**Background**

We supply household robots to a large appliance brand that reopens the price every year. The brand wants an entry-level robot vacuum and mop for flats with hard floors and low rugs. It is a cheap product. Cost must be able to fall over its life, so no part should tie us to a single source. Volume is 60,000 a year.

**Goals**

- Sweep, vacuum and wipe in one pass, along walls as well as in the open.
- Suction of 1,400 Pa at the highest setting.
- Run for 1.5 hours in normal cleaning, at 0.25 m/s or more. Draw no more than 28 W at the highest setting.
- Hold at least 150 ml of dirt and 180 ml of water. Leave no water on the floor while parked.
- Cross door sills of 8 mm, and never drive down stairs.
- Notice furniture at a push of 5 N or less.
- The user empties, fills and cleans it without tools, and changes the battery with a screwdriver.

**Constraints**

- Body at most 340 mm across and 85 mm high, to pass under furniture.
- At most 3 kg with dirt and water containers empty.
- Battery: the brand's 14.4 V, 2 Ah pack, 68 × 37 × 37 mm.
- Adapter: 19 V, 0.6 A, with a 5.5 × 2.1 mm barrel plug.
- Dock: the brand's existing one. It sends an infrared beacon and has two contacts 74 mm apart, which touch the robot 44 mm behind its foremost point.
- Household safety to IEC 60335-2-2. A small child must not reach the fan, even with the dirt container out.
- Indoor use, with hair, grit and damp around everything that turns near the floor.

# The design

**What the floor asks of the drive**

The robot weighs about 2.5 kg empty and 2.85 kg with dirt and water, or 28 N. I allow 5 N on a wet cloth with friction of 0.5, and rolling drag of 5% of the weight. That makes 3.9 N, or 0.06 N m at each of two 62 mm wheels.

The sill is the hard case. A 31 mm wheel radius against an 8 mm square edge needs friction of 0.9 (the contact lies 42° off vertical). With 12 N on the wheel it needs 12 × 20.8 mm = 0.25 N m.

**A round body, with the water last**

A round body with both wheels on its cross axis turns within its own outline. A square front would clean corners better but could wedge itself between chair legs. The body is 300 mm across.

From front to rear lie caster, battery, suction port, fan and tank, so the cloth wipes what has already been vacuumed. A full tank pulls the tail down: 0.21 kg at 103 mm behind the axle. Three 4 mm steel plates round the caster, about 0.16 kg at 106 mm ahead, balance most of that.

**Stacking bin on fan**

Beside the bin, the fan housing would take about 80 of the 92 mm between port and tank. So the bin lies on top. The housing reaches from 14.8 to 33.7 mm above the floor (36 mm at its inlet), the bin with its cover from 38 to 69.8 mm, and the lid ends at 74 mm.

Up to the inlet's lip the bin holds (146 − 41 − 12 cm²) × 1.95 cm = 181 ml, after the filter cage and inlet are taken off.

The 62 mm impeller turns at 15,000 rpm, so its rim runs at 49 m/s. Half the air's density times the speed squared gives 1,400 Pa. A 64 × 10 mm port passes 5 l/s at 8 m/s. I leave out a driven roller in the port. It would lift more from rugs, but it costs a motor and gears and winds up hair.

**Two side brushes feed the port**

Each brush sweeps from 22 to 146 mm off centre, so it overlaps the port, which ends at 32 mm, and stays within the body's width. On the diagonal it reaches about 30 mm past the rim. One brush would be cheaper but would serve only one wall.

A 500-size motor gives 1.5 mN m. Through 27.8 : 1 at 80% that is 0.033 N m at 180 rpm, or 0.5 N at the bristle tips.

**Wheels that drop**

With fixed wheels the robot could hang on a sill between nose and tank. Here the gear case is itself a swinging arm, 50 mm long, that drops 19 mm through 22°. It pivots on the motor's axis, so the motor only turns and its leads flex little. A spring pulls with 12.7 N on a 24 mm horn, which presses the tyre down with 12.7 × 24 / 50 = 6 N, and with about 4 N at full drop.

The 370-size motor gives 2.5 mN m at 5,600 rpm. Four spur stages of 62.2 : 1 at 65% yield 0.10 N m and 90 rpm, or 0.29 m/s, against the 0.06 N m needed. The current limit of 0.55 A allows about 0.22 N m. At 0.3 N m the last gears carry 26 N, about 35 MPa at a PA6 tooth's root; damp PA6 yields near 45, so their life is to be tested.

The wheel's middle overhangs the inner bush by 9 mm, and the bushes lie 13.7 mm apart. So 12 N at the tyre puts 20 N on the 6 × 6 mm inner bush, or 0.6 MPa. Acetal gears run against PA6 ones, in a case whose joint laps to keep hair out.

**Water that waits for the pump**

A wick would go on dripping on a parked robot. Instead a small pump blows air into a closed tank, and the water leaves through four check valves that open at 2 kPa. The water's own head is only 0.2 kPa. No water joint has to be broken when the tank slides out, only an air seal. The tank holds about 210 ml, which is 84 minutes at 2.5 ml a minute.

**Feeling walls and stairs**

The bumper moves 4 mm against two sprung arms, whose flags pass light barriers on the main board. Switches behind the bumper would need leads of their own. Head-on, the barriers change at about 3 N.

Three infrared sensors look at the floor. The front one lies 27.5 mm ahead of the caster's contact, which leaves 94 ms at full speed (63 ms if the caster still points ahead after backing up). Behind a dark window, three more pairs see walls ahead and two receivers find the dock.

**Moulds for 60,000 a year**

- **Body:** chassis, top, lid and bumper are ABS, injection moulded with main walls of 2 to 3.4 mm. At a minute a shot, one cavity makes a year's need in 1,000 hours. Deep walls taper by 0.6°, and faces where mould halves meet lean by 3.2°. The bumper needs a slide for its window and groove.
- **Bin and tank:** clear ABS, so that the filling shows.
- **Wear parts:** acetal for caster fork and bumper arms, PA6 for brush cases, natural rubber for tyres.
- **Metal:** axles and caster stem are cold headed. Weights and dock contacts are stamped.
- **Gaskets:** die cut from foam sheet.

Motors, pump, switches, filter, bushes and screws are catalogue types.

**Leads and plugs**

All looms end on one board above the battery. Pump, keys, dock and battery use other plug series than the rest, which differ in pin count or lie on different edges of the board. The wheel looms hang in a bow that straightens as the wheel drops. The battery's leads are 90 mm long, so the pack comes out before it is unplugged.

**Building and opening it**

Wheel arms, brush drives, fan and top are built as groups. The chassis takes floor sensors, contacts, caster and weights, then fan, pump and mouth, then the drives, bumper arms and main board. The top rests 120 mm above while its two looms are plugged in, then closes with six screws from below. Battery, brushes and tank follow.

The user lifts the lid, pinches two latches and takes out the bin. The tank slides out to the rear. Each brush comes off with one screw. Two screws free the battery door.

**Check against the brief**

- One pass in the open: only in lanes within the cloth's width; pick-up is to be tested. Along walls: missed. The brushes sweep to about 5 mm from a wall beside the robot, and wiping stops well short of it. The cloth is 176 mm wide and ends 62 mm short of the body's side. Along walls the robot must keep swinging its tail to the wall, as the cloth's rear edge ends only 11 mm inside the rim. To follow a wall it also needs a sensor that looks sideways. The time that costs is to be tested, and will the brand accept the strip still left dry?
- Hair, grit and damp: to be tested.
- Low rugs: missed with a wet cloth, which nothing lifts off them. The user would have to take the tank out first: does the brand agree?
- Size: met, 302 of 340 mm over the bumper strip and 74 of 85 mm high.
- Mass: met, 2.5 of 3 kg.
- Speed: met, 0.29 m/s against 0.25.
- Dirt and water: met, 181 ml against 150 and about 210 ml against 180.
- 28 W: to be tested. Steady running takes 1.9 A × 14.4 V = 27 W, which leaves little margin, and a jammed wheel or brush draws more for a moment. The fan must slow down meanwhile.
- Run time: 28.8 Wh × 0.9 / 17 W = 1.5 h, with no margin for aged cells. To be tested. At the highest setting it lasts about 0.9 h.
- 1,400 Pa: to be tested, and only at full fan speed. Normal cleaning halves the fan's power, which leaves about 900 Pa.
- Sills: missed in the worst case, which asks for 0.25 N m against 0.22, and for friction of 0.9. The current limit must rise to 0.7 A for 0.22 × 0.7 / 0.55 = 0.28 N m. A wet cloth's drag adds 1.25 N × 23 mm = 0.03 N m at each wheel, which uses up that margin, and asks for friction of 1.1, more than rubber surely gives. The 1.5 mm treads must be deepened to hook on the edge: the climb and the tyres' grip are to be tested with a wet cloth.
- Stairs: to be tested. Very dark floors return little light and may read as a drop, and no sensor looks backward. It must back up only over floor just crossed, and out of the dock by no more than 40 mm, so that its wheels still turn on floor that lay under it.
- Push of 5 N: to be tested. Head-on it comes to about 3 N, and a blow from the side turns the bumper about its far post.
- No water when parked: missed as drawn. Half empty, the closed tank stays near 2 kPa after pumping, and 5 K of warming pushes out about 100 ml × 5 / 293 = 1.7 ml. Its top needs a fine bleed hole, and the pump must then run longer each time. Then to be tested with worn valves, and with a wet cloth, which still lies on the floor. The pump must stop early enough before parking for the cloth to wipe itself dry; how early is to be tested.
- Emptying and filling without tools, and battery change: met. Cleaning without tools: missed for the side brushes, which need a screwdriver to come off. They must snap on instead, firmly enough for rugs, which is to be tested.
- Pack, adapter and dock: they fit. The bay is 69.2 × 38.6 mm in plan, and the contact pads, 74 mm apart and 44 mm behind the front, are 12 mm wide. Homing on the dock's beacon is to be tested.
- Safety: to be tested. The fan grille's gaps are 4 mm, less than the 5.6 mm probe for small children.
- No single source: still open for the charger and the wheel motors' bridges, which are built round the BQ24650 and the DRV8871. The board must also take a second maker's chip for each.
- Cost: not costed; parts and moulds must be quoted first.

The main trade-off is the bare port, which picks up less from rugs.

Not yet in the model that follows:

- **Holding up its release:** the rule for backing up, lane width, tail swing, side sensor, current limit, treads, fan control, bleed hole, pump timing, brush snaps, room for the second chips, quotes and the brand's answers.
- **Free to follow:** the second chips themselves.

design.py (build123d, millimetres) builds the pieces and their assembly, and ends with product, the parts list, where each made piece names the folder of its shop programs. Its other words: bodies: what moves as one, the first standing still; joins: how the copies of a body hold; joints: a tree, each at 0 in the pose drawn; stops: copies that meet at the end of a range; couples: gears, screws, belts and cables; followers: pushed along until they touch; rolls: how it runs on the floor; springs: their two ends; cables: drawn only; order: each copy with the way it comes from, and how far; show: about six seconds of the product at work; along: threaded on before the wire is fixed; bends: pressed aside as the other moves; limbs: a latch, tab or flap that bends as part of its piece; yearly: how many are made in a year; spec: the ratings, loads, sizes and flows of such a product; drives: what moves each axis; tools: tool points with their payload. Part 1 of 4:

FILE: design.py
"""Robot vacuum and mop, 300 x 74 mm. It drives toward +y; +x is its right side."""

import math

from build123d import *


# Body
BODY_R, HEIGHT = 150, 74
FLOOR, SPLIT = 10, 32  # underside, and the joint of chassis and top shell
WALL, THIN, DRAFT = 2.5, 2, 0.6
SHUT_OFF = 3.2  # the lean of window edges, where the halves of a mould shut on each other
WALL_R, THIN_R, RIB_R = WALL / 2, THIN / 2, 0.7  # inside corners of the mouldings, and the roots of ribs and bosses
FLOOR_T = 3
INSIDE = FLOOR + FLOOR_T
FRONT_R, FOOT_R = 141, 135  # the wall behind the bumper, and the flat of the underside
GAP_SLANT, SHELL_END, BUMPER_END = 27, -8.3, 1.5  # the gap between shell and bumper, at the rim
RIM_Z, SHOULDER, GROOVE_R, GROOVE_W = 67.5, 4.5, 141.5, 1.5
DECK_Z, DECK_R, LEDGE_Z, LEDGE_R, DECK_T = 69.5, 114, 64.8, 126, 2.8
SHELL_SCREWS, SHELL_SEAT = [(134, -24), (76, -86), (24, 126)], 52
FLOOR_RIBS = [(66, -68, 66, 62), (60, 43, 86, 43), (52, -10, 86, -10), (66, -46, 126, -46)]
ROOF_RIBS = [(66, -73.5, 66, -118), (0, -98.6, 95, -98.6), (50, -98.6, 50, -126)]
VENT_R, VENT_L, VENT_W, VENT_FIRST, VENT_PITCH, VENTS = 140.5, 9, 3.2, 196, 2.1, 10

# Panel, lid and keys
DISC_R, FLAT_R, ROLL = 136, 114, 3.7
SEAM_Y, SEAM_W = 60.5, 2.2
NOTCH_W, NOTCH_DEPTH = 20, 12
LID_T, HOLLOW_R, HOLLOW_Y = 3.4, 11, -125.5
HINGE_X, HINGE_Y, HINGE_Z, HINGE_D, HINGE_L = 86, 68, 68.8, 4.4, 26
NECK_W, NECK_T, NECK_R, NECK_RELIEF, TAIL_R, LID_OPEN = 20, 3.6, 16, 1.15, 19.4, 99
WEBS, WEB_T, WEB_PITCH = 4, 3.2, 5.4
MAGNET_Y, MAGNET_D, MAGNET_H = -104, 4, 2
PANEL_SCREWS, PANEL_SEAT = [(90, 85), (-90, 85), (0, 123)], 63.2
KEY_Y, KEY_W, KEY_R, KEY_PITCH, KEY_DISH = 98, 34, 9, 15, 200
KEY_PIN, KEY_TILT, TACT_H, TACT_TRAVEL = 3, 1.9, 4.3, 0.25
KEY_BOARD, KEY_SCREWS = (56, 30, 1.2), [(23, 11), (-23, -11)]
KEY_PEGS, KEY_PEG_D = [(-x, y) for x, y in KEY_SCREWS], 2.2  # they locate the board until it is screwed
KEY_BOARD_Z = DECK_Z - TACT_H - KEY_BOARD[2]

# Bumper
BUMPER_Z, BUMPER_TRAVEL, BUMPER_LIP_R = 15, 4, 136.4
STRIP_END, STRIP_R = 18, 152
STRIP_Z, STRIP_H, STRIP_ROOT = 26, 12, 3
TAB_X, TAB_Y, TAB_W, POST_D, TAB_PILOT = 62, 103, 18, 5.6, 60
WINDOW_W, WINDOW_H, WINDOW_Z = 92, 16, 50
EYE_BOARD, EYE_Y, EYE_SCREW_X = (76, 14, 1.6), 138, 31
EYE_PAIRS, EYE_CELL, BEACON_X, BEACON_CELL = [(-25, -19), (-3, 3), (25, 19)], (4, 9.2), 9.2, (6.2, 15.8)  # emitter and receiver of each wall sensor; the dock receivers
LEVER_AT, LEVER_ELBOW, LEVER_NOSE, LEVER_TAIL = (41, 121), (28, -5.5), (31, 4.1), 14
LEVER_Z, LEVER_T, LEVER_W, LEVER_HUB = 32.3, 3, 6, 6
LEVER_PEG, LEVER_PEG_D, LEVER_PEG_L, LEVER_LEAD, NOSE_WAY = (28.5, -3.8), 3, 2.5, 1.5, 60
RETURN_SPRING = dict(wire=0.4, outer=5, active_coils=6, free_length=11.5, fitted_length=9.5)
RETURN_X = LEVER_AT[0] + LEVER_ELBOW[0]
RETURN_Y = LEVER_AT[1] + LEVER_ELBOW[1] - LEVER_W / 2 - RETURN_SPRING["fitted_length"]

# Gears: teeth and profile shift
MODULE, BACKLASH, GEAR_FACE, GEAR_LENGTH, PIN_D, PIN_L = 0.5, 0.05, 3.6, 8.7, 2, 14
WHEEL_PIN_Z, BRUSH_PIN_Z, PIN_SEAT, PIN_FLOAT = 0.5, 14.4, PIN_D - 0.02, 0.2
GEAR_GATE, IDLER_GATE = 3.6, 2.8  # the radii at which the twin gears are gated
PINION, SMALL = (10, 0.45), (14, 0.25)
WHEEL_TRAIN = [(PINION, (26, -0.45)), (SMALL, (34, -0.25)), (SMALL, (42, -0.25)), (SMALL, (46, -0.25))]
BRUSH_TRAIN = [(PINION, (48, -0.45)), (PINION, (58, -0.45))]
WHEEL_SHAFTS = [-sum(MODULE * (a[0] + b[0]) / 2 for a, b in WHEEL_TRAIN[:n]) for n in range(1, 5)]
BRUSH_IDLER, BRUSH_MOTOR = [sum(MODULE * (a[0] + b[0]) / 2 for a, b in BRUSH_TRAIN[n:]) for n in (1, 0)]
MOTOR_SCREW, MOTOR_SEAT, MOTOR_BOSS, MOTOR_SHAFT = 8.5, 2, 6.4, 2

# Wheel modules
WHEEL_D, WHEEL_W, TRACK, RIM_R, TREADS = 62, 16, 196, 26, 24
TYRE_KEYS, TYRE_KEY = 6, (2, 5, 3)
AXLE_Z, ARM, ARM_DROP = WHEEL_D / 2, -WHEEL_SHAFTS[-1], 22
CASE_X, CASE_R, CASE_H, CASE_TOP, GEARS_Z = 107, 15, 12.6, 15, 3.3
CASE_SCREWS = [(-14, 10.8), (-14, -10.8), (-66.5, 0)]
SLEEVE_L, JOURNAL_L, JOURNAL_R, STUB_D = 18.6, 4.2, 13.7, 6
HORN_L, HORN_W, HORN_T, FINGER_AT, FINGER_L = 24, 8, 3, 2.4, 22.5
FINGER_NOSE, FINGER_KNEE = 0.7, 18.5  # the finger's tip leans toward the drop switch, and presses its lever nearly home
WHEEL_MOTOR_D, WHEEL_MOTOR_L, TERMINAL_R, TERMINAL_HOLE = 24.4, 30.8, 9, 1.4
ENCODER_T, ENCODER_TAB, ENCODER_GAP, ENCODER_PINS = 1, 21, 2, 5
BIG_BUSH, SMALL_BUSH = (6, 10, 6), (4, 8, 3)  # ISO 2795 sintered bushes: bore, outside, length
AXLE_END, AXLE_HEX, AXLE_HEX_L, AXLE_COLLAR, AXLE_PLAY = -12.7, 5, 5.4, 7.6, 0.05
OUTPUT_Z, OUTPUT_FACE = 7.6, 4.3
WELL_IN, WELL_MID, WELL_OUT, WELL_REAR, WELL_STEP, WELL_FRONT = 88, 107.5, 124.2, -34, -22, 66.8
SADDLE_T, SHELF_Z = 3.2, 46.3
SHELF_TOP = SHELF_Z + WALL
COVER_SCREWS = [(81, -22), (81, 24), (130.5, -6), (130.5, 26)]
ANCHOR_Y, HORN_HOLE = -18.8, 2.5
HOOK_SEATS = (ANCHOR_Y - POST_D / 2, ARM - HORN_HOLE / 2)
# Lengths inside the hooks, which reach 7.5 beyond the coils. It pulls with 12.7 N: 6 N at the tyre, 4 N at full drop.
WHEEL_SPRING = dict(wire=0.9, outer=8, active_coils=32, free_length=45, fitted_length=HOOK_SEATS[1] - HOOK_SEATS[0])
SPRING_X, SPRING_Z = CASE_X + CASE_H - HORN_T / 2, AXLE_Z + HORN_L
DROP_SWITCH_AT, DROP_SWITCH_PITCH, DROP_SWITCH_T = (97, 37.7), 6.5, 5.8

# Side brushes
BRUSH_AT, BRUSH_R, TUFT_W, BRUSH_POSE = (84, 85), 62, 4.5, {1: 40, -1: 144}
BRUSH_HUB_R, BRUSH_ARM_R, BRUSH_Z, BRUSH_TOP, BRUSH_SQUARE, BRUSH_SEAT = 11, 22, 3.5, 12.4, 4.6, 6.8
TUFT_D, TUFT_Z, TUFT_SET, TUFT_DROOP, FELT_T, FELT_SET = 2.4, 5.6, 8.5, 9, 1.5, 1.4
DRIVE_WAY, DRIVE_Z, DRIVE_RIM, DRIVE_GEARS, DRIVE_R, DRIVE_END_R = 190, 15.5, 27.4, 18.1, 17.3, 14
DRIVE_EARS, DRIVE_SHAFT, DRIVE_HOLE = [(22, 18.5), (22, -18.5), (0, -20.5)], 7, 25
DRIVE_SCREWS = {(-12, 15.5): (-10.5, 13.5), (38, -18): (36.5, -13.5)}  # the cover's screws, each with the root of its ear
BRUSH_MOTOR_D, BRUSH_MOTOR_L = 32, 19.5
DRIVE_TOP = DRIVE_RIM + THIN

# Caster and nose weight
CASTER_Y, TRAIL, ROLLER_D, ROLLER_W, ROLLER_PIN = 110, 4.5, 16, 12, (2.5, 24)
TONGUE_T, TONGUE_GAP, TONGUE_ROOT, TONGUE_X, TONGUE_BITE = 1.3, 1.2, 13.7, 8.8, 0.5
FORK_R, FORK_Z, FORK_RIM, FORK_ROOF, FORK_TOP = 16, 4.5, 21, 17, 25.5
TOWER_R, TOWER_Z, SOCKET_TOP, SOCKET_R, STEM_D, STEM_PLAY = 17, 27, 42, 6.2, 4, 0.5
SKID_X, SKID_Z, SKID_Y, RAMP = 19, 4, (106, 122), 30
WEIGHT_T, WEIGHT_R, WEIGHTS, WEIGHT_SCREW = 4, 4, 3, (24, 103)
WEIGHT_PLAN = [(30, 90), (30, 112), (12, 126), (-12, 126), (-30, 112), (-30, 90)]

# Air path
PORT_W, PORT_Y0, PORT_Y1 = 64, 22, 32  # 630 mm2: 5 l/s pass at 8 m/s
MOUTH_PLAN, MOUTH_SCREWS = [(48, 10), (64, 30), (64, 39.5), (-64, 39.5), (-64, 30), (-48, 10)], [(47, 20), (57, 31)]
LIP_Y, LIP_L, LIP_T, RIB_H = 14.5, 84, 1.5, 3
BIN_X, BIN_REAR, BIN_FRONT, BIN_R, BIN_WALL, BIN_PLAY = 59, -93, 38.8, 8, 2, 0.3
BIN_SEAT, BIN_TOP, CHIMNEY_Z, FLAP_T, FLAP_OPEN = 36, 67.8, 59.5, 0.5, 38
SCOOP_X, SCOOP_W, SCOOP_Z = 80, 36, 57
LATCH_X, LATCH_Y, LATCH_W, LATCH_T, LATCH_BITE, LATCH_SWING = 65, -2, 14, 1.8, 0.8, 7
EAR_X, EAR_Y, EAR_W, BEAM_L, BEAM_W, HOOK_W, HOOK_BITE = 64, -44, 16, 36, 1.8, 12, 0.7
FILTER_R, FILTER_BORE, FILTER_H, PLEATS, PLEAT_DEPTH = 33, 36, 23, 48, 13  # 250 cm2 of paper
CAGE_R, CAGE_BARS, CAGE_GAP, CAGE_SLOT_Z, CAGE_CLIPS, CLIP_W, CLIP_BITE = 36, 42, 2.6, 55, 3, 7, 0.4
FAN_Y, IMPELLER_R, BLADES, INLET_D = -22, 31, 9, 36
GRILLE_BARS, GRILLE_PITCH, GRILLE_T = 6, 5.4, 1.4
SCROLL_Z, SCROLL_RIM, SCROLL_R0, SCROLL_R1, OUTLET_W = 14.8, 31.7, 33, 41, 17
FLARE_X, OUTLET_R = -100, 133.5
FAN_EARS, FAN_BOLT_R, FAN_BELL_R, FAN_BELL_TOP, FAN_LEAD_X = [(44.5, 0), (-38, 14)], 12, 12, 25.5, -11.5
GASKET_T, GASKET_SET, GASKET_W = 2, 1.4, 4  # foam: free, squeezed, wide
BEAD_W, BEAD_H, BIN_FOOT = 1.2, 0.75, (0, -70)  # the bin presses its gaskets with narrow beads: about 20 N in all
BIN_Z, BEAM_X, CATCH_X = BIN_SEAT + GASKET_T, EAR_X + 0.3, LATCH_X + 0.2

# Water
BAY_X, BAY_Y = 103.3, -70
TANK_X, TANK_Z, TANK_RIM, TANK_TOP, TANK_FOOT_R, TANK_WALL = 98, 5, 26.5, 29, 140, 2
TANK_FLOAT = 1.2  # the tank stands on its cloth and can sink so far: its weight and the air seal press the cloth down with 3 to 5 N
RAIL_X, RAIL_SEAT, RAIL_LEAD, CATCH_Y, CATCH_ROOT = 102.6, (-98, -81), 6, -75, -91
APRON_X, APRON_Y, APRON_LIP, CLOTH_T = 86, -40, 6, 4
GRIP_W, GRIP_Y, GRIP_LIP = 42, -133, 5
DRIPS, VALVE_D, VALVE_STEM, VALVE_SEAT = [(20, -80), (60, -80)], 6, 1.6, 1.2
FILLER_AT, FILLER_D, PULL_W, PULL_L, FINGER_D = (-55, -100), 12, 10, 19, 16
AIR_AT, PUMP_X, PUMP_L, PUMP_D, PUMP_Z, HOSE_BEND = (38, -116), 16, 38, 17, 43, 8
CLAMP_SCREWS = [(PUMP_X - PUMP_L / 2, AIR_AT[1] + s * 13.5) for s in (1, -1)]
TAPES, TAPE_SIZE, TAPE_T = [(45, -55), (-45, -55), (0, -119)], (60, 20), 2.5  # hook and loop side together

# Electrics
PLATE_WAY, BEZEL_AT, BEZEL_W, BEZEL_R = -23, 10.3, 15.5, 150.7
PLATE_R, PLATE_W, PLATE_H, PLATE_LAP, PLATE_FOOT, ROCKER_AT = 145.7, 40, 15, 3, 7, -8.5
PACK, PACK_Y, PACK_PAD = (68, 37, 37), 66.9, (40, 16)
PACK_PORT, PACK_PITCH, PACK_SOCKET = (39.3, 53), 2.5, (5.75, 9.9, 7)  # JST XH, three pins, top entry, under the main board
DOOR_X, DOOR_Y0, DOOR_Y1 = 58, 40.5, 88.5
BOARD_X, BOARD_Y0, BOARD_Y1, BOARD_Z, BOARD_T = 54, 47, 115, 54.5, 1.6
DOOR_SCREW, BOARD_POST = (40.5, 62), (35.5, 95)
SENSOR_R, SENSOR_WAYS, SENSOR_SIZE, SENSOR_Z = 133, (33, 147, 90), (14, 6.4), 17
SENSOR_W, SENSOR_T, SENSOR_PEG, SENSOR_SCREW = 7.6, 1, (-7.1, 0), (10.7, 0)
CHAMBER_X, CHAMBER, PANE, PANE_Z = 3.1, (5, 4), (4.7, 3.7, 1), 12.5
CONTACT_AT, CONTACT_W, CONTACT_T, CONTACT_Z, CONTACT_SEAT, CONTACT_SCREW = (37, 108), 12, 1, 9, 19, 12
SOCKETS = {  # way of the mouth, place along that edge, pins
    "switch plate": (0, 58, 6), "pump": (0, 73, 2),
    "right wheel": (0, 86, 7), "right brush": (0, 98.5, 2), "right floor": (0, 107, 3),
    "fan": (180, 53, 4), "bumper": (180, 68, 8),
    "left wheel": (180, 86, 7), "left brush": (180, 98.5, 2), "left floor": (180, 107, 3),
    "front floor": (90, -14, 3), "dock": (90, 34, 2), "keys": (90, -32, 4),
}
JST = {  # side-entry sockets: from the end pin to the side, and from the mouth to the footprint's origin
    "PH": dict(pitch=2, side=1.95, length=7.6, height=4.8, mouth=4.5, origin=6.25, amps=2),
    "EH": dict(pitch=2.5, side=2.5, length=8.2, height=4.2, mouth=4.5, origin=6.7, amps=3),
    "ZH": dict(pitch=1.5, side=2.25, length=6, height=3.7, mouth=3.5, origin=4, amps=1),
}
OWN_SERIES = {"pump": "ZH", "dock": "EH", "keys": "ZH"}  # the others are PH: no plug fits a socket of another use
PLUG_OUT, UPRIGHT_L = 2.5, 6.6

ADD, CUT, KEEP = Mode.ADD, Mode.SUBTRACT, Mode.INTERSECT
SIDES = {1: "right", -1: "left"}


# Sketches and features that many pieces share


def polar(r, angle):
    return (r * math.cos(math.radians(angle)), r * math.sin(math.radians(angle)))


def pairs(*places):
    """All places on the right, then their twins on the left."""
    return [(s * x, y) for s in SIDES for x, y in places]


def row(count, pitch):
    return [pitch * (k - (count - 1) / 2) for k in range(count)]


def rect(x0, x1, y0, y1, r=0):
    with BuildSketch() as plan:
        with Locations(((x0 + x1) / 2, (y0 + y1) / 2)):
            RectangleRounded(abs(x1 - x0), abs(y1 - y0), r) if r else Rectangle(abs(x1 - x0), abs(y1 - y0))
    return plan.sketch


def pad(w, h, r=0, at=(0, 0)):
    return rect(at[0] - w / 2, at[0] + w / 2, at[1] - h / 2, at[1] + h / 2, r)


def discs(d, *places):
    with BuildSketch() as plan:
        with Locations(*(places or [(0, 0)])):
            Circle(d / 2)
    return plan.sketch


def slot(a, b, w):
    with BuildSketch() as plan:
        SlotCenterPoint(((a[0] + b[0]) / 2, (a[1] + b[1]) / 2), b, w)
    return plan.sketch


def outline(points, r=0):
    """A closed outline. A point (x, y, "arc") is the middle of an arc between its neighbours, and (x, y, radius) a rounded corner."""
    edges = []
    for before, here, ahead in zip(points[-1:] + points, points, points[1:] + points):
        if "arc" in here:
            edges.append(Edge.make_three_point_arc(before[:2], here[:2], ahead[:2]))
        elif "arc" not in ahead:
            edges.append(Edge.make_line(here[:2], ahead[:2]))
    with BuildSketch() as plan:
        make_face(edges)
        for x, y, radius in (corner for corner in points if len(corner) == 3 and "arc" not in corner and corner[2]):
            fillet(plan.vertices().sort_by_distance((x, y))[0], radius)
        if r:
            fillet(plan.vertices(), r)
    return plan.sketch


def both_sides(sketch):
    twins = [face.mirror(Plane.YZ) for face in sketch.faces()]
    return Sketch([*sketch.faces(), *(face if face.normal_at().Z > 0 else -face for face in twins)])


def level(shape, z):
    """The edges that lie flat at that height."""
    return [edge for edge in shape.edges() if all(abs((edge @ t).Z - z) < 0.001 for t in (0, 0.3, 0.6))]


def rooted(prism, start, radius):
    """The prism with a fillet to the plane that it stands on."""
    ground = Solid.make_box(8 * BODY_R, 8 * BODY_R, 1, start.shift_origin(start.from_local_coords((-4 * BODY_R, -4 * BODY_R))).offset(-1))
    body = ground.fuse(prism).solid()
    roots = [edge for edge in level(body, start.origin.Z) if edge.length < 8 * BODY_R - 1]
    return body.fillet(radius, roots).cut(ground).solid()


def draw(sketch, z0, z1, mode=ADD, draft=DRAFT, root=0, tip=0):
    """Extrudes a sketch from z0 to z1. It narrows toward z1 by the draft; walls to 3 mm go without the usual one.
    Root is a fillet to the face that it stands on; tip rounds its end, or the floor of a pocket."""
    depth, start = abs(z1 - z0), Plane((0, 0, z0), z_dir=(0, 0, z1 - z0))
    prisms = [extrude(Pos(0, 0, z0) * face, depth, dir=start.z_dir, mode=Mode.PRIVATE).solid() for face in sketch.faces()]
    if draft > DRAFT or draft and depth > 3.01:
        prisms = [prism.draft([face for face in prism.faces() if abs(face.normal_at().Z) < 0.5], start, draft) for prism in prisms]
    if tip:
        prisms = [prism.fillet(tip, level(prism, z1)) for prism in prisms]
    if root:
        prisms = [rooted(prism, start, root) for prism in prisms]
    add(prisms, mode=mode)


def spin(profile, mode=ADD):
    """Revolves a profile of (radius, z) about z."""
    add(revolve(Plane.XZ * outline(profile), Axis.Z, mode=Mode.PRIVATE), mode=mode)


def bar(d, a, b, mode=ADD):
    """A round bar from the point a to the point b."""
    way = Vector(b) - Vector(a)
    add(Solid.make_cylinder(d / 2, way.length, Plane(a, z_dir=way)), mode=mode)


def pilots(screw, places, mouth, floor):
    """Holes of 0.8 d with a lead-in, for thread-forming screws."""
    r, way = 0.4 * screw, math.copysign(1, floor - mouth)
    with Locations(*places):
        spin([(0, mouth), (r + 0.3, mouth), (r, mouth + 0.3 * way), (r - abs(floor - mouth) * math.tan(math.radians(0.52)), floor), (0, floor)], CUT)


def countersinks(places, face, back):
    """Seats for the flush screws of the underside."""
    with Locations(*places):
        spin([(0, face), (2.55, face), (2.55, face + 0.2), (1.5, face + 1.25), (1.5, back), (0, back)], CUT)


def pin_holes(d, places, mouth, floor, lead):
    """Seats for gear pins, with a lead-in."""
    with Locations(*places):
        spin([(0, mouth), (d / 2 + lead, mouth), (d / 2, mouth + math.copysign(lead, floor - mouth)), (d / 2, floor), (0, floor)], CUT)


def across(profile, x0, x1, mode=ADD):
    """Extrudes a profile of (y, z) from x0 to x1."""
    add(extrude(Plane.YZ.offset(x0) * outline(profile), x1 - x0, dir=(1, 0, 0), mode=Mode.PRIVATE), mode=mode)


def rise(run):
    return run * math.tan(math.radians(RAMP))


def lean(height):
    return height * math.tan(math.radians(SHUT_OFF))


def behind(end):
    """All that lies behind the slanted cuts, which meet the rim at y = end."""
    slope = math.tan(math.radians(GAP_SLANT))
    right = [(BODY_R - 24, end + 24 * slope), (BODY_R + 10, end - 10 * slope), (BODY_R + 10, -BODY_R - 10)]
    return outline(right + [(-x, y) for x, y in right[::-1]])


def teeth(count, shift, turn=0):
    """An involute spur wheel of 20 degrees with a tooth at the angle turn."""
    pitch, pressure = MODULE * count / 2, math.radians(20)
    root, tip = pitch - MODULE * (1.25 - shift), pitch + MODULE * (0.9 + shift)

    def involute(r):
        angle = math.acos(min(pitch * math.cos(pressure) / r, 1))
        return math.tan(angle) - angle

    def half(r):
        thickness = MODULE * (math.pi / 2 + 2 * shift * math.tan(pressure)) - BACKLASH
        return math.degrees(thickness / (2 * pitch) + involute(pitch) - involute(r))

    points, middle = [], (root + tip) / 2
    for k in range(count):
        a = turn + 360 * k / count
        points += [polar(root, a - half(root)), (*polar(middle, a - half(middle)), "arc"), polar(tip, a - half(tip))]
        points += [polar(tip, a + half(tip)), (*polar(middle, a + half(middle)), "arc"), polar(root, a + half(root))]
    return outline(points)


def big_teeth(count, shift):
    return teeth(count, shift, 180 / count)


def mirrored(part, plane):
    with BuildPart() as twin:
        add(part.mirror(plane))
    return twin.part


def drive_place(side):
    """A brush drive's frame: the origin on the brush's axis, x toward its motor."""
    return Location((side * BRUSH_AT[0], BRUSH_AT[1], 0), (0, 0, 90 + side * (DRIVE_WAY - 90)))


def drive_ears(side):
    return [tuple((drive_place(side) * Pos(x, side * y)).position)[:2] for x, y in DRIVE_EARS]


SENSOR_PLACES = [Location((*polar(SENSOR_R, way), 0), (0, 0, way + (90 if way < 90 else -90))) for way in SENSOR_WAYS]
VENT_WAYS = [VENT_FIRST + k * VENT_PITCH for k in range(VENTS)]
FAN_SCREWS = [(x, y + FAN_Y) for x, y in FAN_EARS]
PACK_TOP = FLOOR + THIN + PACK[2] + GASKET_SET
DROP_SCREWS = [(DROP_SWITCH_AT[0] + x, DROP_SWITCH_AT[1]) for x in row(2, DROP_SWITCH_PITCH)]


# Chassis


def hull(inset=0, top=SPLIT):
    """The chassis as a solid dish, inset from its skin."""
    z = FLOOR + inset * FLOOR_T / WALL
    foot = [(0, z), (FOOT_R - 0.4 * inset, z)]
    with BuildPart() as dish:
        spin([*foot, (BODY_R - 0.2 - inset, FLOOR + 10 + 0.55 * inset, WALL_R if inset == WALL else 0), (BODY_R - inset, top), (0, top)])
        draw(behind(SHELL_END - 1.1 * inset), top, FLOOR - 1, KEEP)
        spin([*foot, (FRONT_R - 0.2 - inset, FLOOR + 5.8 + 0.4 * inset), (FRONT_R - inset, top), (0, top)])
    return dish.part


def tank_bay(grow=0):
    return rect(-BAY_X - grow, BAY_X + grow, -BODY_R - 10, BAY_Y + grow)


def bay_block(foot, grow=0, root=0):
    """The tank's bay as a solid: its roof runs round into its front wall."""
    roof = SPLIT - WALL + grow
    with BuildPart() as bay:
        draw(tank_bay(grow), foot, roof, root=root)
        fillet(max(level(bay, roof), key=lambda edge: edge.center().Y), WALL_R + grow)
    return bay.part


def pack_bay(grow=0):
    return pad(PACK[0] + 1.2 + 2 * grow, PACK[1] + 1.6 + 2 * grow, 1.5 + grow, (0, PACK_Y))


def door_plan(grow=0):
    return rect(-DOOR_X - grow, DOOR_X + grow, DOOR_Y0 - grow, DOOR_Y1 + grow, 4 + grow)


def port(grow=0):
    return rect(-PORT_W / 2 - grow, PORT_W / 2 + grow, PORT_Y0 - grow, PORT_Y1 + grow, 4 + grow)


def well_inside():
    return outline([(WELL_IN, WELL_REAR), (WELL_MID, WELL_REAR), (WELL_MID, WELL_STEP), (WELL_OUT, WELL_STEP), (WELL_OUT, WELL_FRONT + 4), (WELL_IN, WELL_FRONT + 4)])


def well_outside(front):
    x0, x1, x2 = WELL_IN - SADDLE_T, WELL_MID + WALL, WELL_OUT + WALL
    y0, y1 = WELL_REAR - WALL, WELL_STEP - WALL
    return outline([(x0, y0), (x1, y0), (x1, y1), (x2, y1), (x2, front), (WELL_IN + 8, front), (WELL_IN + 8, WELL_FRONT), (x0, WELL_FRONT)])


def cover_ears():
    return Sketch([slot((x, y), (x + math.copysign(2, WELL_MID - x), y), 6.4).face() for x, y in COVER_SCREWS])


def saddles(mode=CUT):
    """The two seats of a wheel arm: motor sleeve inboard, stub outboard."""
    bar(2 * JOURNAL_R + 0.4, (WELL_IN - 30, ARM, AXLE_Z), (WELL_IN + 1, ARM, AXLE_Z), mode)
    bar(STUB_D + 0.3, (WELL_OUT - 1, ARM, AXLE_Z), (WELL_OUT + 30, ARM, AXLE_Z), mode)


def wheel_well():
    with BuildPart() as well:
        draw(well_outside(ARM + 11), INSIDE, AXLE_Z, root=WALL_R)
        draw(discs(6.4, *COVER_SCREWS), INSIDE, AXLE_Z, root=RIB_R)
        draw(Sketch([pad(3.4, 4.4, 0, (x + math.copysign(3.4, WELL_MID - x), y)).face() for x, y in COVER_SCREWS]), INSIDE, AXLE_Z)  # webs to the wall
        draw(well_inside(), AXLE_Z, FLOOR, CUT)
        saddles()
        pilots(2.6, COVER_SCREWS, AXLE_Z, INSIDE + 2)
    return well.part


def plate_guides():
    """Grooves for the switch plate's flange, in chassis and top shell alike."""
    edge, back = PLATE_W / 2 + PLATE_LAP + 0.2, PLATE_R - THIN - 0.2
    guide = [(back, edge - 3), (back - 2.2, edge - 3), (back - 2.2, edge + 2.2), (PLATE_R + 0.8, edge + 2.2), (PLATE_R + 0.8, edge), (back, edge)]
    return Rot(0, 0, PLATE_WAY) * Sketch([outline([(x, s * y) for x, y in guide]).face() for s in SIDES])


def rim_walls():
    """Walls and towers that run into the dish's sloping rim."""
    with BuildPart() as walls:
        add(wheel_well())
        mirror(about=Plane.YZ)
        add(bay_block(INSIDE, WALL, WALL_R))
        draw(plate_guides(), FLOOR + 4, SPLIT)
        draw(discs(11.6, *pairs(*SHELL_SCREWS[::2])), INSIDE, SHELL_SEAT + 1.5, root=THIN_R)
        draw(discs(11.2, *pairs(SHELL_SCREWS[1])), SPLIT, SHELL_SEAT + 1.5, root=THIN_R)
        draw(discs(6.4, *drive_ears(1), *drive_ears(-1)), INSIDE, DRIVE_RIM - WALL, root=RIB_R)
        with Locations(*SENSOR_PLACES):
            draw(pad(SENSOR_SIZE[0] + 4, SENSOR_SIZE[1] + 4, 2.5), FLOOR, SENSOR_Z)
            draw(discs(5.6, SENSOR_SCREW), FLOOR, SENSOR_Z)
        add(hull(WALL / 2, HEIGHT), mode=KEEP)
    return walls.part


def spring_seat():
    """An open pocket for a bumper spring."""
    half, z = RETURN_SPRING["outer"] / 2 + 0.3, LEVER_Z + LEVER_T / 2
    with BuildPart() as seat:
        draw(rect(RETURN_X - half - 1.9, RETURN_X + half + 1.9, RETURN_Y - 2.2, RETURN_Y + 3), INSIDE, z + half, root=RIB_R)
        draw(rect(RETURN_X - half, RETURN_X + half, RETURN_Y, RETURN_Y + 5), z + half, INSIDE, CUT)
        draw(rect(RETURN_X - 0.9, RETURN_X + 0.9, RETURN_Y - 1, RETURN_Y + 3), INSIDE, z - half + 0.1)
    return seat.part


def ribs(lines):
    return Sketch() + [rect(s * (x0 - 0.9), s * (x1 + 0.9), min(y0, y1) - 0.9, max(y0, y1) + 0.9) for s in SIDES for x0, y0, x1, y1 in lines]


def floor_ribs():
    """They are lower under the exhaust duct, and a sill closes the gap under its end."""
    a, b = VENT_WAYS[0] - 2.4, VENT_WAYS[-1] + 2.4
    sill = [polar(OUTLET_R, a), (*polar(OUTLET_R, (a + b) / 2), "arc"), polar(OUTLET_R, b), polar(OUTLET_R - 1.8, b), (*polar(OUTLET_R - 1.8, (a + b) / 2), "arc"), polar(OUTLET_R - 1.8, a)]
    with BuildPart() as lattice:
        draw(ribs(FLOOR_RIBS), INSIDE, INSIDE + 3.5, root=RIB_R)
        draw(Pos(0, FAN_Y) * scroll_plan(THIN + 0.3), INSIDE + 3.5, SCROLL_Z, CUT)
        draw(outline(sill), INSIDE, SCROLL_Z)
    return lattice.part


def skid():
    """A runner beside the caster: it lifts the nose over a sill before the fork can meet it."""
    run = (FLOOR - SKID_Z) / rise(1)
    with BuildPart() as runner:
        across([(SKID_Y[0] - run, FLOOR), (SKID_Y[0], SKID_Z), (SKID_Y[1], SKID_Z), (SKID_Y[1] + run, FLOOR)], SKID_X - THIN, SKID_X + THIN)
        draw(pad(THIN, BODY_R, 0, (SKID_X, CASTER_Y)), FLOOR, SKID_Z - 1, KEEP)
    return runner.part


def pump_cradle():
    with BuildPart() as cradle:
        draw(Sketch([pad(2.4, PUMP_D + 2, 0, (x, AIR_AT[1])).face() for x in (PUMP_X - 6, PUMP_X - PUMP_L + 6)]), SPLIT, PUMP_Z - 3, root=RIB_R)
        bar(PUMP_D, (PUMP_X - PUMP_L, AIR_AT[1], PUMP_Z), (PUMP_X, AIR_AT[1], PUMP_Z), CUT)
        draw(Sketch([pad(2, 10, 0, (x, AIR_AT[1])).face() for x in (PUMP_X + 1.1, PUMP_X - PUMP_L - 1.1)]), SPLIT, PUMP_Z - 5.2, root=RIB_R)  # end stops
        draw(discs(6.4, *CLAMP_SCREWS), SPLIT, PUMP_Z, root=RIB_R)
        pilots(2.6, CLAMP_SCREWS, PUMP_Z, SPLIT + 1)
    return cradle.part


def plug_pocket():
    """Beside the battery, under the door: room for a thumb on the plug, while a finger lies in the empty bay."""
    end, reach, foot, top = PACK[0] / 2, PACK_PORT[1] + 5.6, FLOOR + THIN, PACK_TOP + THIN
    with BuildPart() as pocket:
        draw(rect(end + THIN + 0.7, DOOR_X - 1.9, DOOR_Y0 + 1.9, reach), INSIDE + 3, foot)
        draw(rect(end - 1 - lean(top - foot), end + 7, DOOR_Y0 + 1.4, reach), top, foot, draft=SHUT_OFF)  # through the corner of the bay
    return pocket.part


def rail_windows():
    """Over the ledges of the tank's rails, and for its catches."""
    top, (rear, front), run = TANK_RIM - TANK_FLOAT, RAIL_SEAT, RAIL_LEAD + 2
    plans = [rect(TANK_X - 0.2, BAY_X + 0.6, rear - RAIL_LEAD - 0.9, front + 0.9), rect(RAIL_X - 1.3, BAY_X + WALL + 1.3, CATCH_Y - 3.1, CATCH_Y + 3.1)]
    with BuildPart() as windows:
        draw(both_sides(Sketch([plan.face() for plan in plans])), SPLIT, top - rise(run - 1), draft=SHUT_OFF)
        across([(BAY_Y, top), (rear, top), (rear - run, top - rise(run)), (BAY_Y, top - rise(run))], -BODY_R, BODY_R, CUT)
    return windows.part


def rail_ledge():
    """A ledge for the tank's rail; its rear end slopes down as a lead-in."""
    top, (rear, front) = TANK_RIM - TANK_FLOAT, RAIL_SEAT
    line = [(front, top), (rear, top), (rear - RAIL_LEAD, top - rise(RAIL_LEAD))]
    with BuildPart() as ledge:
        across(line + [(y, z - WALL) for y, z in line[::-1]], TANK_X + 0.6, BAY_X + 1)
    return ledge.part


def make_chassis():
    contact_screws = pairs((CONTACT_AT[0] + CONTACT_SCREW, CONTACT_AT[1]))
    with BuildPart() as chassis:
        add(hull())
        add(hull(WALL), mode=CUT)
        add(rim_walls())
        # battery bay, with the door's rebate and the posts of the main board
        draw(door_plan(THIN), INSIDE, INSIDE + 1.4)
        draw(pack_bay(THIN), INSIDE + 1.4, PACK_TOP + THIN, root=THIN_R, tip=THIN_R + THIN)
        draw(discs(6.6, *pairs(BOARD_POST)), INSIDE, BOARD_Z, root=RIB_R)
        draw(both_sides(slot(DOOR_SCREW, (DOOR_SCREW[0] - 3, DOOR_SCREW[1]), 6.6)), INSIDE, BOARD_Z)
        # suction duct, brush rings and caster tower
        draw(port(THIN), INSIDE, BIN_SEAT, root=THIN_R)
        draw(discs(DRIVE_HOLE + 4, *pairs(BRUSH_AT)), FLOOR + 1, DRIVE_Z)
        with Locations((0, CASTER_Y)):
            foot = [(0, INSIDE - 1), (TOWER_R + 4, INSIDE - 1), (TOWER_R + 4, INSIDE), (TOWER_R + 2, INSIDE, THIN_R)]
            spin([*foot, (TOWER_R + 1.8, TOWER_Z + WALL, WALL_R + THIN), (SOCKET_R, TOWER_Z + WALL), (SOCKET_R - 0.15, SOCKET_TOP), (0, SOCKET_TOP)])
        add([skid(), skid().mirror(Plane.YZ)])
        # bosses, pivot posts and spring seats
        draw(discs(6.4, *FAN_SCREWS), INSIDE, SCROLL_RIM - WALL, root=RIB_R)
        draw(discs(6.4, *pairs(WEIGHT_SCREW)), INSIDE, TOWER_Z + WALL, root=RIB_R)
        draw(discs(6.4, *pairs(*MOUTH_SCREWS), *contact_screws), INSIDE, CONTACT_SEAT, root=RIB_R)
        with Locations(*pairs(LEVER_AT)):
            top = LEVER_Z + LEVER_HUB + 0.3
            draw(discs(8.4), INSIDE, LEVER_Z - 0.1, root=THIN_R)
            spin([(0, LEVER_Z - 0.1), (POST_D / 2, LEVER_Z - 0.1), (POST_D / 2 - 0.06, top - 0.3), (POST_D / 2 - 0.36, top), (0, top)])
        add([spring_seat(), spring_seat().mirror(Plane.YZ)])
        # ribs and pump cradles
        add(floor_ribs())
        draw(ribs(ROOF_RIBS), SPLIT, SPLIT + 8, root=RIB_R)
        add(pump_cradle())
        # openings in the underside
        add(bay_block(FLOOR), mode=CUT)
        mouth = RAIL_SEAT[0] - RAIL_LEAD - 0.5
        draw(both_sides(outline([(BAY_X - 1, mouth + 2), (BAY_X + 3, mouth - 6), (BAY_X - 1, mouth - 6)])), FLOOR, SPLIT - WALL, CUT)  # the bay's mouth flares
        draw(door_plan(0.2), FLOOR, FLOOR + THIN, CUT)
        draw(pack_bay(), FLOOR + THIN, PACK_TOP, CUT, tip=THIN_R)
        add(plug_pocket(), mode=CUT)
        draw(port(), FLOOR, BIN_SEAT, CUT)
        draw(discs(DRIVE_HOLE, *pairs(BRUSH_AT)), FLOOR, DRIVE_Z, CUT)
        with Locations((0, CASTER_Y)):
            r, neck, low, high = SMALL_BUSH[1] / 2 - 0.045, STEM_D / 2 + 1, TOWER_Z + SMALL_BUSH[2], SOCKET_TOP - SMALL_BUSH[2]
            seats = [(r + 0.4, TOWER_Z), (r, TOWER_Z + 0.4), (r, low), (neck + 0.1, low), (neck, high), (r, high), (r, SOCKET_TOP - 0.4), (r + 0.4, SOCKET_TOP)]  # for the stem's two bushes
            spin([(0, FLOOR), (TOWER_R + 0.6, FLOOR), (TOWER_R, FLOOR + 0.6), (TOWER_R - 0.2, TOWER_Z, WALL_R), *seats, (0, SOCKET_TOP)], CUT)
        x0, x1, x2 = WELL_IN + 0.5, WELL_MID - 1.2, WELL_OUT - 0.25
        opening = [(x0, WELL_REAR + 3), (WELL_MID - 0.5, WELL_REAR + 3), (WELL_MID - 0.5, WELL_STEP + 0.5), (x2, WELL_STEP + 0.5), (x2, ARM - 3), (x1, ARM - 3), (x1, ARM - 12), (x0, ARM - 12)]
        draw(both_sides(outline(opening)), FLOOR, INSIDE, CUT)
        draw(both_sides(pad(CONTACT_W + 0.4, CONTACT_W + 0.4, 0, CONTACT_AT)), FLOOR, INSIDE, CUT)
        with Locations(*SENSOR_PLACES):
            draw(pad(SENSOR_SIZE[0] + 0.6, SENSOR_SIZE[1] + 0.6, 1.3), FLOOR, SENSOR_Z - 3, CUT)
            draw(pad(*SENSOR_SIZE, 1), SENSOR_Z - 3, SENSOR_Z, CUT)
            pilots(2.2, [SENSOR_SCREW], SENSOR_Z, FLOOR + 1.5)
        # exhaust slots
        draw(Sketch([slot(polar(VENT_R - VENT_L / 2, a), polar(VENT_R + VENT_L / 2, a), VENT_W).face() for a in VENT_WAYS]), FLOOR, FLOOR + 13, CUT)
        # ledges and catch windows for the tank, and the hole for its air seal
        add([rail_ledge(), rail_ledge().mirror(Plane.YZ)])
        add(rail_windows(), mode=CUT)
        draw(discs(9, AIR_AT), SPLIT, SPLIT - WALL, CUT)
        draw(discs(12, AIR_AT), SPLIT - WALL, SPLIT - 1.5, CUT)
        # screw wells and pilot holes
        with Locations(*pairs(*SHELL_SCREWS)):
            seat = SHELL_SEAT - WALL
            spin([(0, FLOOR), (3.7, FLOOR), (3.3, seat), (1.65, seat), (1.65, SHELL_SEAT), (3.65, SHELL_SEAT), (3.65, SHELL_SEAT + 1), (4.15, SHELL_SEAT + 1.5), (0, SHELL_SEAT + 1.5)], CUT)
        draw(discs(3.2, *pairs(BOARD_POST)), FLOOR, BOARD_Z - 13, CUT)
        draw(discs(4, *pairs(LEVER_AT)), FLOOR, LEVER_Z - 4, CUT)
        pilots(2.6, pairs(BOARD_POST), BOARD_Z, BOARD_Z - 11)
        pilots(2.6, pairs(DOOR_SCREW), BOARD_Z, BOARD_Z - 20)
        pilots(2.6, pairs(DOOR_SCREW), FLOOR + THIN, BOARD_Z - 22)
        pilots(2.6, pairs(LEVER_AT), LEVER_Z + LEVER_HUB + 0.3, LEVER_Z - 2.5)
        pilots(2.6, drive_ears(1) + drive_ears(-1), DRIVE_RIM - WALL, INSIDE + 1)
        pilots(2.6, FAN_SCREWS, SCROLL_RIM - WALL, INSIDE)
        pilots(2.6, pairs(WEIGHT_SCREW), TOWER_Z + WALL, INSIDE)
        pilots(2.6, contact_screws, CONTACT_SEAT, FLOOR + 1)
        pilots(2.6, pairs(*MOUTH_SCREWS), FLOOR, CONTACT_SEAT - 1)
    return chassis.part


def make_battery_door():
    with BuildPart() as door:
        draw(door_plan(), FLOOR, FLOOR + THIN)
        chamfer(door.faces().sort_by(Axis.Z)[-1].edges(), 0.4)
        countersinks(pairs(DOOR_SCREW), FLOOR, FLOOR + THIN)
        draw(Sketch([pad(16, 1.2, 0, (0, DOOR_Y1 - 5 - 2.5 * k)).face() for k in range(3)]), FLOOR, FLOOR + 0.5, CUT)  # grip
    return door.part


def make_battery_pad():
    with BuildPart() as foam:
        draw(pad(*PACK_PAD, 2), 0, GASKET_T)
    return foam.part


def make_suction_mouth():
    """Shaped as a sledge: a sill's edge rides down its nose and the wings of its guide rib."""
    under, front = FLOOR - WALL, MOUTH_PLAN[2][1]
    nose = front - (WALL - 0.6) / rise(1)
    corner, wing = (PORT_W / 2 + 3, PORT_Y0 - 3), (PORT_W / 2 + 17, nose - 1)
    with BuildPart() as mouth:
        draw(outline(MOUTH_PLAN, 3), FLOOR, under)
        chamfer(mouth.faces().sort_by(Axis.Z)[0].edges(), 0.8)
        draw(Sketch([slot(corner, (-corner[0], corner[1]), 1.8).face(), *both_sides(slot(corner, wing, 1.8)).faces()]), under, under - RIB_H, draft=0)
        across([(corner[1] + 1, under - RIB_H), (nose, under), (front + 1, under + rise(front + 1 - nose)), (front + 1, 0), (corner[1] + 1, 0)], -BODY_R, BODY_R, CUT)
        draw(port(), FLOOR, under, CUT)
        draw(port(1.5), under, under + 1.5, CUT, 45)  # bell mouth
        draw(pad(LIP_L + 0.4, LIP_T + 0.2, 0, (0, LIP_Y)), FLOOR, under, CUT)
        draw(pad(LIP_L + 0.4, 4.4, 0, (0, LIP_Y)), FLOOR, FLOOR - 1.2, CUT)
        countersinks(pairs(*MOUTH_SCREWS), under, FLOOR)
    return mouth.part


LIP_HALF = [(2, FLOOR), (2, FLOOR - 1.2), (LIP_T / 2, FLOOR - 1.2), (LIP_T / 2 - 0.25, 0.8)]
LIP_SECTION = LIP_HALF + [(-y, z) for y, z in LIP_HALF[::-1]]


def make_suction_lip():
    with BuildPart() as lip:
        extrude(Plane.YZ * Pos(LIP_Y, 0) * outline(LIP_SECTION), LIP_L / 2, both=True)
    return lip.part


# Top shell, panel, lid and keys


def rim_top():
    """The rim's outline from the wall inward: round shoulder, flat, groove."""
    r, z = BODY_R - 0.45 - SHOULDER, RIM_Z - SHOULDER
    turn = SHOULDER * math.sqrt(0.5)
    groove = [(GROOVE_R + GROOVE_W, RIM_Z), (GROOVE_R + GROOVE_W - 0.1, RIM_Z - 1), (GROOVE_R + 0.1, RIM_Z - 1), (GROOVE_R, RIM_Z)]
    return [(r + SHOULDER, z), (r + turn, z + turn, "arc"), (r, RIM_Z), *groove]


def dome(inset=0):
    """The top shell as a solid, inset from its skin."""
    drop, radius = inset * DECK_T / WALL, WALL_R if inset == WALL else 0
    deck = [(LEDGE_R - 0.2 * inset, LEDGE_Z - drop), (DECK_R - 0.2 * inset, DECK_Z - drop), (0, DECK_Z - drop)]
    corner = [(BODY_R - 0.45 - inset, RIM_Z - SHOULDER), (BODY_R - 0.45 - SHOULDER, RIM_Z - inset)]
    with BuildPart() as cap:
        step = [(DISC_R - 2.5 + 0.8 * inset, RIM_Z - inset, radius), (DISC_R - 4 + 0.8 * inset, LEDGE_Z - drop - 1)]
        spin([(step[1][0], SPLIT), (BODY_R - inset, SPLIT), *(corner if inset else rim_top()), *step])
        draw(behind(SHELL_END - 1.1 * inset), SPLIT, HEIGHT, KEEP)
        edge = [(FRONT_R - 0.3 - inset, LEDGE_Z - drop, radius)] if inset else [(FRONT_R - 0.3, LEDGE_Z - 1.2), (FRONT_R - 1.5, LEDGE_Z)]
        spin([(0, SPLIT), (FRONT_R - inset, SPLIT), *edge, *deck])
    return cap.part


def bin_plan(grow=0):
    return rect(-BIN_X - grow, BIN_X + grow, BIN_REAR - grow, BIN_FRONT + grow, BIN_R + grow)


def scoops(grow=0):
    """Room for a finger on each of the bin's latches, and behind that for the hooks of its cover."""
    x = BEAM_X + BEAM_W + 0.7 + grow
    return pad(2 * (SCOOP_X + grow), SCOOP_W + 2 * grow, 10 + grow, (0, LATCH_Y)) + rect(-x, x, EAR_Y - BEAM_L / 2 - 3.5 - grow, LATCH_Y, 2 + grow)


def latch_pockets(x0, x1, grow=0):
    return both_sides(rect(x0, x1, LATCH_Y - LATCH_W / 2 - 0.6 - grow, LATCH_Y + LATCH_W / 2 + 0.6 + grow))


def latch_windows():
    """Under the scoops' floors, whose edges the latches catch. Their inner ends lean."""
    foot, top, edge = BIN_SEAT - THIN, SCOOP_Z - THIN, CATCH_X - 0.4
    section = outline([(edge - lean(top - foot), foot), (SCOOP_X, foot), (SCOOP_X, top), (edge, top)])
    with BuildPart() as windows:
        extrude(Plane.XZ * both_sides(section), SCOOP_W, both=True)
        draw(latch_pockets(BIN_X, LATCH_X + 3, 0.3), foot, top, KEEP)
    return windows.part


def tab_channels(grow=0):
    return both_sides(rect(TAB_X - TAB_W / 2 - 0.5 - grow, TAB_X + TAB_W / 2 + 0.5 + grow, TAB_Y - TAB_W / 2 - BUMPER_TRAVEL - 2 - grow, TAB_Y + 13))


def skirt_notches():
    """Ways through the shell's wall, each with its plan at the foot and its height: bumper board, two bumper arms, switch plate."""
    nose = Vector(LEVER_AT) + Vector(LEVER_NOSE)
    arm, half = pad(13.4, 14.4, 0, (nose.X - 1, nose.Y - 4)), PLATE_W / 2 + lean(PLATE_H)
    plate = Rot(0, 0, PLATE_WAY) * rect(PLATE_R - 3, BODY_R + 2, -half, half)
    return [
        (pad(EYE_BOARD[0] + 10, 17, 0, (0, FRONT_R - 4)), LEDGE_Z - DECK_T - 1),
        (both_sides(arm), LEVER_Z + LEVER_T + 1),
        (plate, SPLIT + PLATE_H + 0.1),
    ]


HINGES = pairs((HINGE_X, HINGE_Y))


def neck_slot(grow=0):
    return rect(-NECK_W / 2 - 0.4 - grow, NECK_W / 2 + 0.4 + grow, -NECK_R - 0.6 - grow, 10.4 + grow)


def hinge_block(grow=0):
    return rect(-HINGE_L / 2 - 2 - grow, HINGE_L / 2 + 2 + grow, -8 - grow, 12.4 + grow)


def under_deck():
    """What hangs under the deck: screw bosses, the floors of the tab channels, the panel's cups, the hinges' blocks and the finger hollow."""
    with BuildPart() as pads:
        draw(discs(7.3, *pairs(*SHELL_SCREWS)), DECK_Z, SHELL_SEAT)
        draw(tab_channels(THIN), DECK_Z, LEDGE_Z - DECK_T)
        draw(discs(10.8, *PANEL_SCREWS), DECK_Z, PANEL_SEAT - 2.2)
        with Locations(*HINGES):
            draw(hinge_block(0.3), DECK_Z, PANEL_SEAT - 2.2)
            draw(both_sides(rect(NECK_W / 2 + 0.8, NECK_W / 2 + 2.6, -TAIL_R - 8, 0)), DECK_Z, PANEL_SEAT - 2.2)
        with Locations((0, HOLLOW_Y, DECK_Z + 2)):
            Sphere(HOLLOW_R + THIN)
        add(dome(WALL / 2), mode=KEEP)
    return pads.part

def make_top_shell():
    under = DECK_Z - DECK_T
    key_screws = [(x, KEY_Y + y) for x, y in KEY_SCREWS]
    with BuildPart() as shell:
        add(dome())
        add(dome(WALL), mode=CUT)
        # inside the wall: notches, bosses and the switch plate's guides
        for notch, top in skirt_notches():
            draw(notch, SPLIT, top, CUT, SHUT_OFF)
        draw(plate_guides(), RIM_Z - 2, SPLIT)
        add(under_deck())
        pilots(2.9, pairs(*SHELL_SCREWS[::2]), SHELL_SEAT, LEDGE_Z - DECK_T)
        pilots(2.9, pairs(SHELL_SCREWS[1]), SHELL_SEAT, under - 0.5)
        inner_wall = [polar(FRONT_R, -45), (0, -FRONT_R, "arc"), polar(FRONT_R, -135), polar(FRONT_R - WALL, -135), (0, WALL - FRONT_R, "arc"), polar(FRONT_R - WALL, -45)]
        draw(outline(inner_wall), RIM_Z - WALL, SPLIT + 0.2, root=RIB_R)  # stands on the tank bay's roof
        # hollow under the lid's notch
        with Locations((0, HOLLOW_Y, DECK_Z + 2)):
            Sphere(HOLLOW_R, mode=CUT)
        # bin well with finger scoops, and pockets that take the latches only one way round
        draw(bin_plan(BIN_PLAY + WALL), under, BIN_SEAT - THIN, tip=WALL_R + THIN)
        draw(bin_plan(BIN_PLAY + WALL) + scoops(WALL), under, SCOOP_Z - THIN, root=WALL_R)
        draw(latch_pockets(BIN_X, LATCH_X + 3 + THIN, THIN), SCOOP_Z - THIN, BIN_SEAT - THIN)
        draw(bin_plan(BIN_PLAY), DECK_Z, BIN_SEAT, CUT, tip=WALL_R)
        draw(scoops(), DECK_Z, SCOOP_Z, CUT, tip=WALL_R)
        draw(latch_pockets(BIN_X - 2, CATCH_X), SCOOP_Z, BIN_SEAT, CUT)
        add(latch_windows(), mode=CUT)
        draw(both_sides(rect(BIN_X - 8, BIN_X - 6.5, BIN_REAR + 8, BIN_FRONT - 8)), BIN_SEAT, BIN_Z)
        draw(Sketch([port(THIN + 0.1).face(), discs(INLET_D + 4.6, (0, FAN_Y)).face()]), BIN_SEAT, BIN_SEAT - THIN, CUT)
        # channels and posts for the bumper's tabs
        draw(tab_channels(), DECK_Z, LEDGE_Z, CUT)
        draw(discs(POST_D, *pairs((TAB_X, TAB_Y))), LEDGE_Z, RIM_Z + 0.3)
        draw(discs(POST_D, *pairs((TAB_X, TAB_Y))), LEDGE_Z - DECK_T, TAB_PILOT - 1.2, root=RIB_R)  # keeps the screws' tips off the leads
        pilots(2.6, pairs((TAB_X, TAB_Y)), RIM_Z + 0.3, TAB_PILOT)
        # cradles for the lid and the key pad
        with Locations(*HINGES):
            draw(hinge_block(), PANEL_SEAT, DECK_Z)
            draw(neck_slot(), PANEL_SEAT - 2.2, DECK_Z, CUT)
            bar(HINGE_D + 0.3, (-HINGE_L / 2 - 0.3, 0, HINGE_Z), (HINGE_L / 2 + 0.3, 0, HINGE_Z), CUT)
            draw(pad(HINGE_L + 0.6, HINGE_D + 0.3), HINGE_Z, DECK_Z, CUT)
        with Locations((0, KEY_Y)):
            draw(pad(KEY_W + 1.4, KEY_W + 1.4, KEY_R + 0.7), under - 1.5, DECK_Z, CUT, 0)
            bar(KEY_PIN + 0.2, (-KEY_W / 2 - 4.2, 0, DECK_Z), (KEY_W / 2 + 4.2, 0, DECK_Z), CUT)
            draw(discs(KEY_PEG_D, *KEY_PEGS), under, KEY_BOARD_Z)
            draw(discs(KEY_PEG_D, *KEY_PEGS), KEY_BOARD_Z, KEY_BOARD_Z - 1, draft=30)
        draw(discs(5.2, *key_screws), under, DECK_Z - TACT_H)
        draw(discs(5.2, *key_screws), DECK_Z, DECK_Z + 1.5)
        pilots(2.2, key_screws, DECK_Z - TACT_H, DECK_Z + 1.5)
        # cups for the panel's bosses and the catch magnet
        draw(discs(6.8, *PANEL_SCREWS), DECK_Z, PANEL_SEAT, CUT)
        draw(discs(3, *PANEL_SCREWS), PANEL_SEAT, PANEL_SEAT - 2.2, CUT)
        draw(discs(MAGNET_D + 4, (0, MAGNET_Y)), under, under - 1.2)
        draw(discs(MAGNET_D + 0.1, (0, MAGNET_Y)), DECK_Z, DECK_Z - MAGNET_H - 0.2, CUT)
    return shell.part


def disc_top(drop=0):
    """The top of panel and lid, lowered by drop: flat, then rolling down to the edge."""
    run = DISC_R - FLAT_R
    radius = (run**2 + ROLL**2) / (2 * ROLL)
    sag = radius - math.sqrt(radius**2 - (run / 2) ** 2)
    return [(0, HEIGHT - drop), (FLAT_R, HEIGHT - drop), (FLAT_R + run / 2, HEIGHT - drop - sag, "arc"), (DISC_R, HEIGHT - drop - ROLL)]


def make_front_panel():
    under = HEIGHT - WALL
    with BuildPart() as panel:
        spin(disc_top() + disc_top(WALL)[::-1])
        draw(rect(-BODY_R, BODY_R, SEAM_Y + SEAM_W / 2, BODY_R), SPLIT, HEIGHT, KEEP, 0)
        draw(pad(KEY_W + 0.7, KEY_W + 0.7, KEY_R + 0.35, (0, KEY_Y)), under - 1, HEIGHT, CUT, 0)
        # bosses, reliefs for the lid's hinge arms, and the caps that close the key pad's cradles
        draw(discs(6, *PANEL_SCREWS), under + 0.2, PANEL_SEAT)
        pilots(2.6, PANEL_SCREWS, PANEL_SEAT, under - 0.8)
        with Locations(*HINGES):
            draw(rect(-NECK_W / 2 - 0.5, NECK_W / 2 + 0.5, -NECK_R, 0), under - 1, under + NECK_RELIEF, CUT)
        draw(both_sides(rect(KEY_W / 2 + 1.5, KEY_W / 2 + 4, KEY_Y - 2, KEY_Y + 2)), under, DECK_Z + KEY_PIN / 2 + 0.3)
    return panel.part


def tail_corners():
    """The lid's stop, about the hinge's axis: with the lid open its face lies flat under the deck."""
    face = DECK_Z - DECK_T - HINGE_Z
    corners = ((-math.sqrt(NECK_R**2 - face**2), face), (-TAIL_R, face), (1.2 - TAIL_R, face - 4.6))
    return [tuple(Vector(corner).rotate(Axis.Z, LID_OPEN))[:2] for corner in corners] + [(HINGE_D / 2 - 0.1, 0)]


NECK_BORE, NECK_TOP = HINGE_Y - SEAM_Y + SEAM_W / 2, HEIGHT - WALL - HINGE_Z + 0.5


def neck_hollow():
    """The inside of a hinge arm, from the lid's edge round to the pivot."""
    foot = HINGE_D / 2 + lean(NECK_BORE)
    return [(-NECK_BORE, NECK_TOP), (-NECK_BORE, 0), (*polar(NECK_BORE, 220), "arc"), (-foot, -math.sqrt(NECK_BORE**2 - foot**2)), (-HINGE_D / 2, 0)]


def gooseneck():
    """A hinge arm about the hinge's axis: a curved flange on webs, which end in the tail."""
    pin, top, outer, middle = HINGE_D / 2, NECK_TOP, NECK_BORE + NECK_T, NECK_BORE + NECK_T / 2
    flange = [*neck_hollow(), (pin, 0), (pin - 1, -math.sqrt(outer**2 - (pin - 1) ** 2)), (*polar(outer, 225), "arc"), (-outer, 0), (-outer, top)]
    web = [(0, 0), (0, -middle), (*polar(middle, 225), "arc"), (-middle, 0), (-middle, top), (-NECK_R, top), (-NECK_R, 0), (*polar(NECK_R, 225), "arc"), *tail_corners()]
    with BuildPart() as webs:
        extrude(Plane.YZ * outline(web), NECK_W, both=True)
        draw(Sketch([pad(WEB_T, 3 * NECK_R, 0, (x, 0)).face() for x in row(WEBS, WEB_PITCH)]), top, -TAIL_R - 1, KEEP)
    with BuildPart() as neck:
        extrude(Plane.YZ * outline(flange), NECK_W, both=True)
        draw(pad(NECK_W, 3 * NECK_R), top, -NECK_R, KEEP)
        add(webs.part)
        bar(HINGE_D, (-HINGE_L / 2, 0, 0), (HINGE_L / 2, 0, 0))
    return neck.part


def finger_notch():
    """A parabola, open to the rear."""
    xs = [k * NOTCH_W / 20 for k in (11, 7.5, 3.6, 0, -3.6, -7.5, -11)]
    points = [(x, NOTCH_DEPTH * (1 - (2 * x / NOTCH_W) ** 2) - DISC_R + 0.4) for x in xs]
    return outline([(*p, "arc") if k % 2 else p for k, p in enumerate(points)])


def make_lid():
    under = HEIGHT - LID_T
    with BuildPart() as lid:
        spin([*disc_top(), *disc_top(WALL)[:0:-1], (FLAT_R - 4, under), (0, under)])
        draw(rect(-BODY_R, BODY_R, -BODY_R, SEAM_Y - SEAM_W / 2), SPLIT, HEIGHT, KEEP, 0)
        draw(finger_notch(), HEIGHT, RIM_Z, CUT)
        # hinge arms on their pads, and the magnet's cup; the lid stays 0.8 clear of the bin
        draw(both_sides(rect(HINGE_X - NECK_W, HINGE_X + NECK_W, 34, SEAM_Y - SEAM_W / 2)), HEIGHT - 2, BIN_TOP + THIN + 0.1)
        with Locations(*[(x, y, HINGE_Z) for x, y in HINGES]):
            add(gooseneck())
        draw(discs(MAGNET_D + 3.4, (0, MAGNET_Y)), under, DECK_Z)
        draw(discs(MAGNET_D + 0.1, (0, MAGNET_Y)), DECK_Z, DECK_Z + MAGNET_H, CUT)
    return lid.part


def make_key_pad():
    """One cap for both keys: it rocks on two pivots at z = 0."""
    top = HEIGHT - DECK_Z
    with BuildPart() as key:
        draw(pad(KEY_W, KEY_W, KEY_R), 0, top)
        reach = 0.7 * KEY_W
        sag = [KEY_DISH - math.sqrt(KEY_DISH**2 - r**2) + top - 1.1 for r in (0, reach / 2, reach)]
        spin([(0, sag[0]), (reach / 2, sag[1], "arc"), (reach, sag[2]), (0, sag[2])], CUT)
        # hollow, plungers and pivots
        draw(pad(KEY_W - 3.2, KEY_W - 3.2, KEY_R - 1.6), 0, 1.7, CUT)
        draw(discs(2.4, (0, KEY_PITCH / 2), (0, -KEY_PITCH / 2)), 1.7, 0)
        for s in SIDES:
            bar(KEY_PIN, (s * (KEY_W / 2 - 1), 0, 0), (s * (KEY_W / 2 + 4), 0, 0))
    return key.part


def bumper_r(z):
    return BODY_R - 0.45 * (z - BUMPER_Z) / (RIM_Z - SHOULDER - BUMPER_Z)


def band(outer, inner, z0, z1):
    """The section of a band that follows the bumper's wall, outer and inner from its face."""
    return [(bumper_r(z0) + inner, z0), (bumper_r(z0) + outer, z0), (bumper_r(z1) + outer, z1), (bumper_r(z1) + inner, z1)]
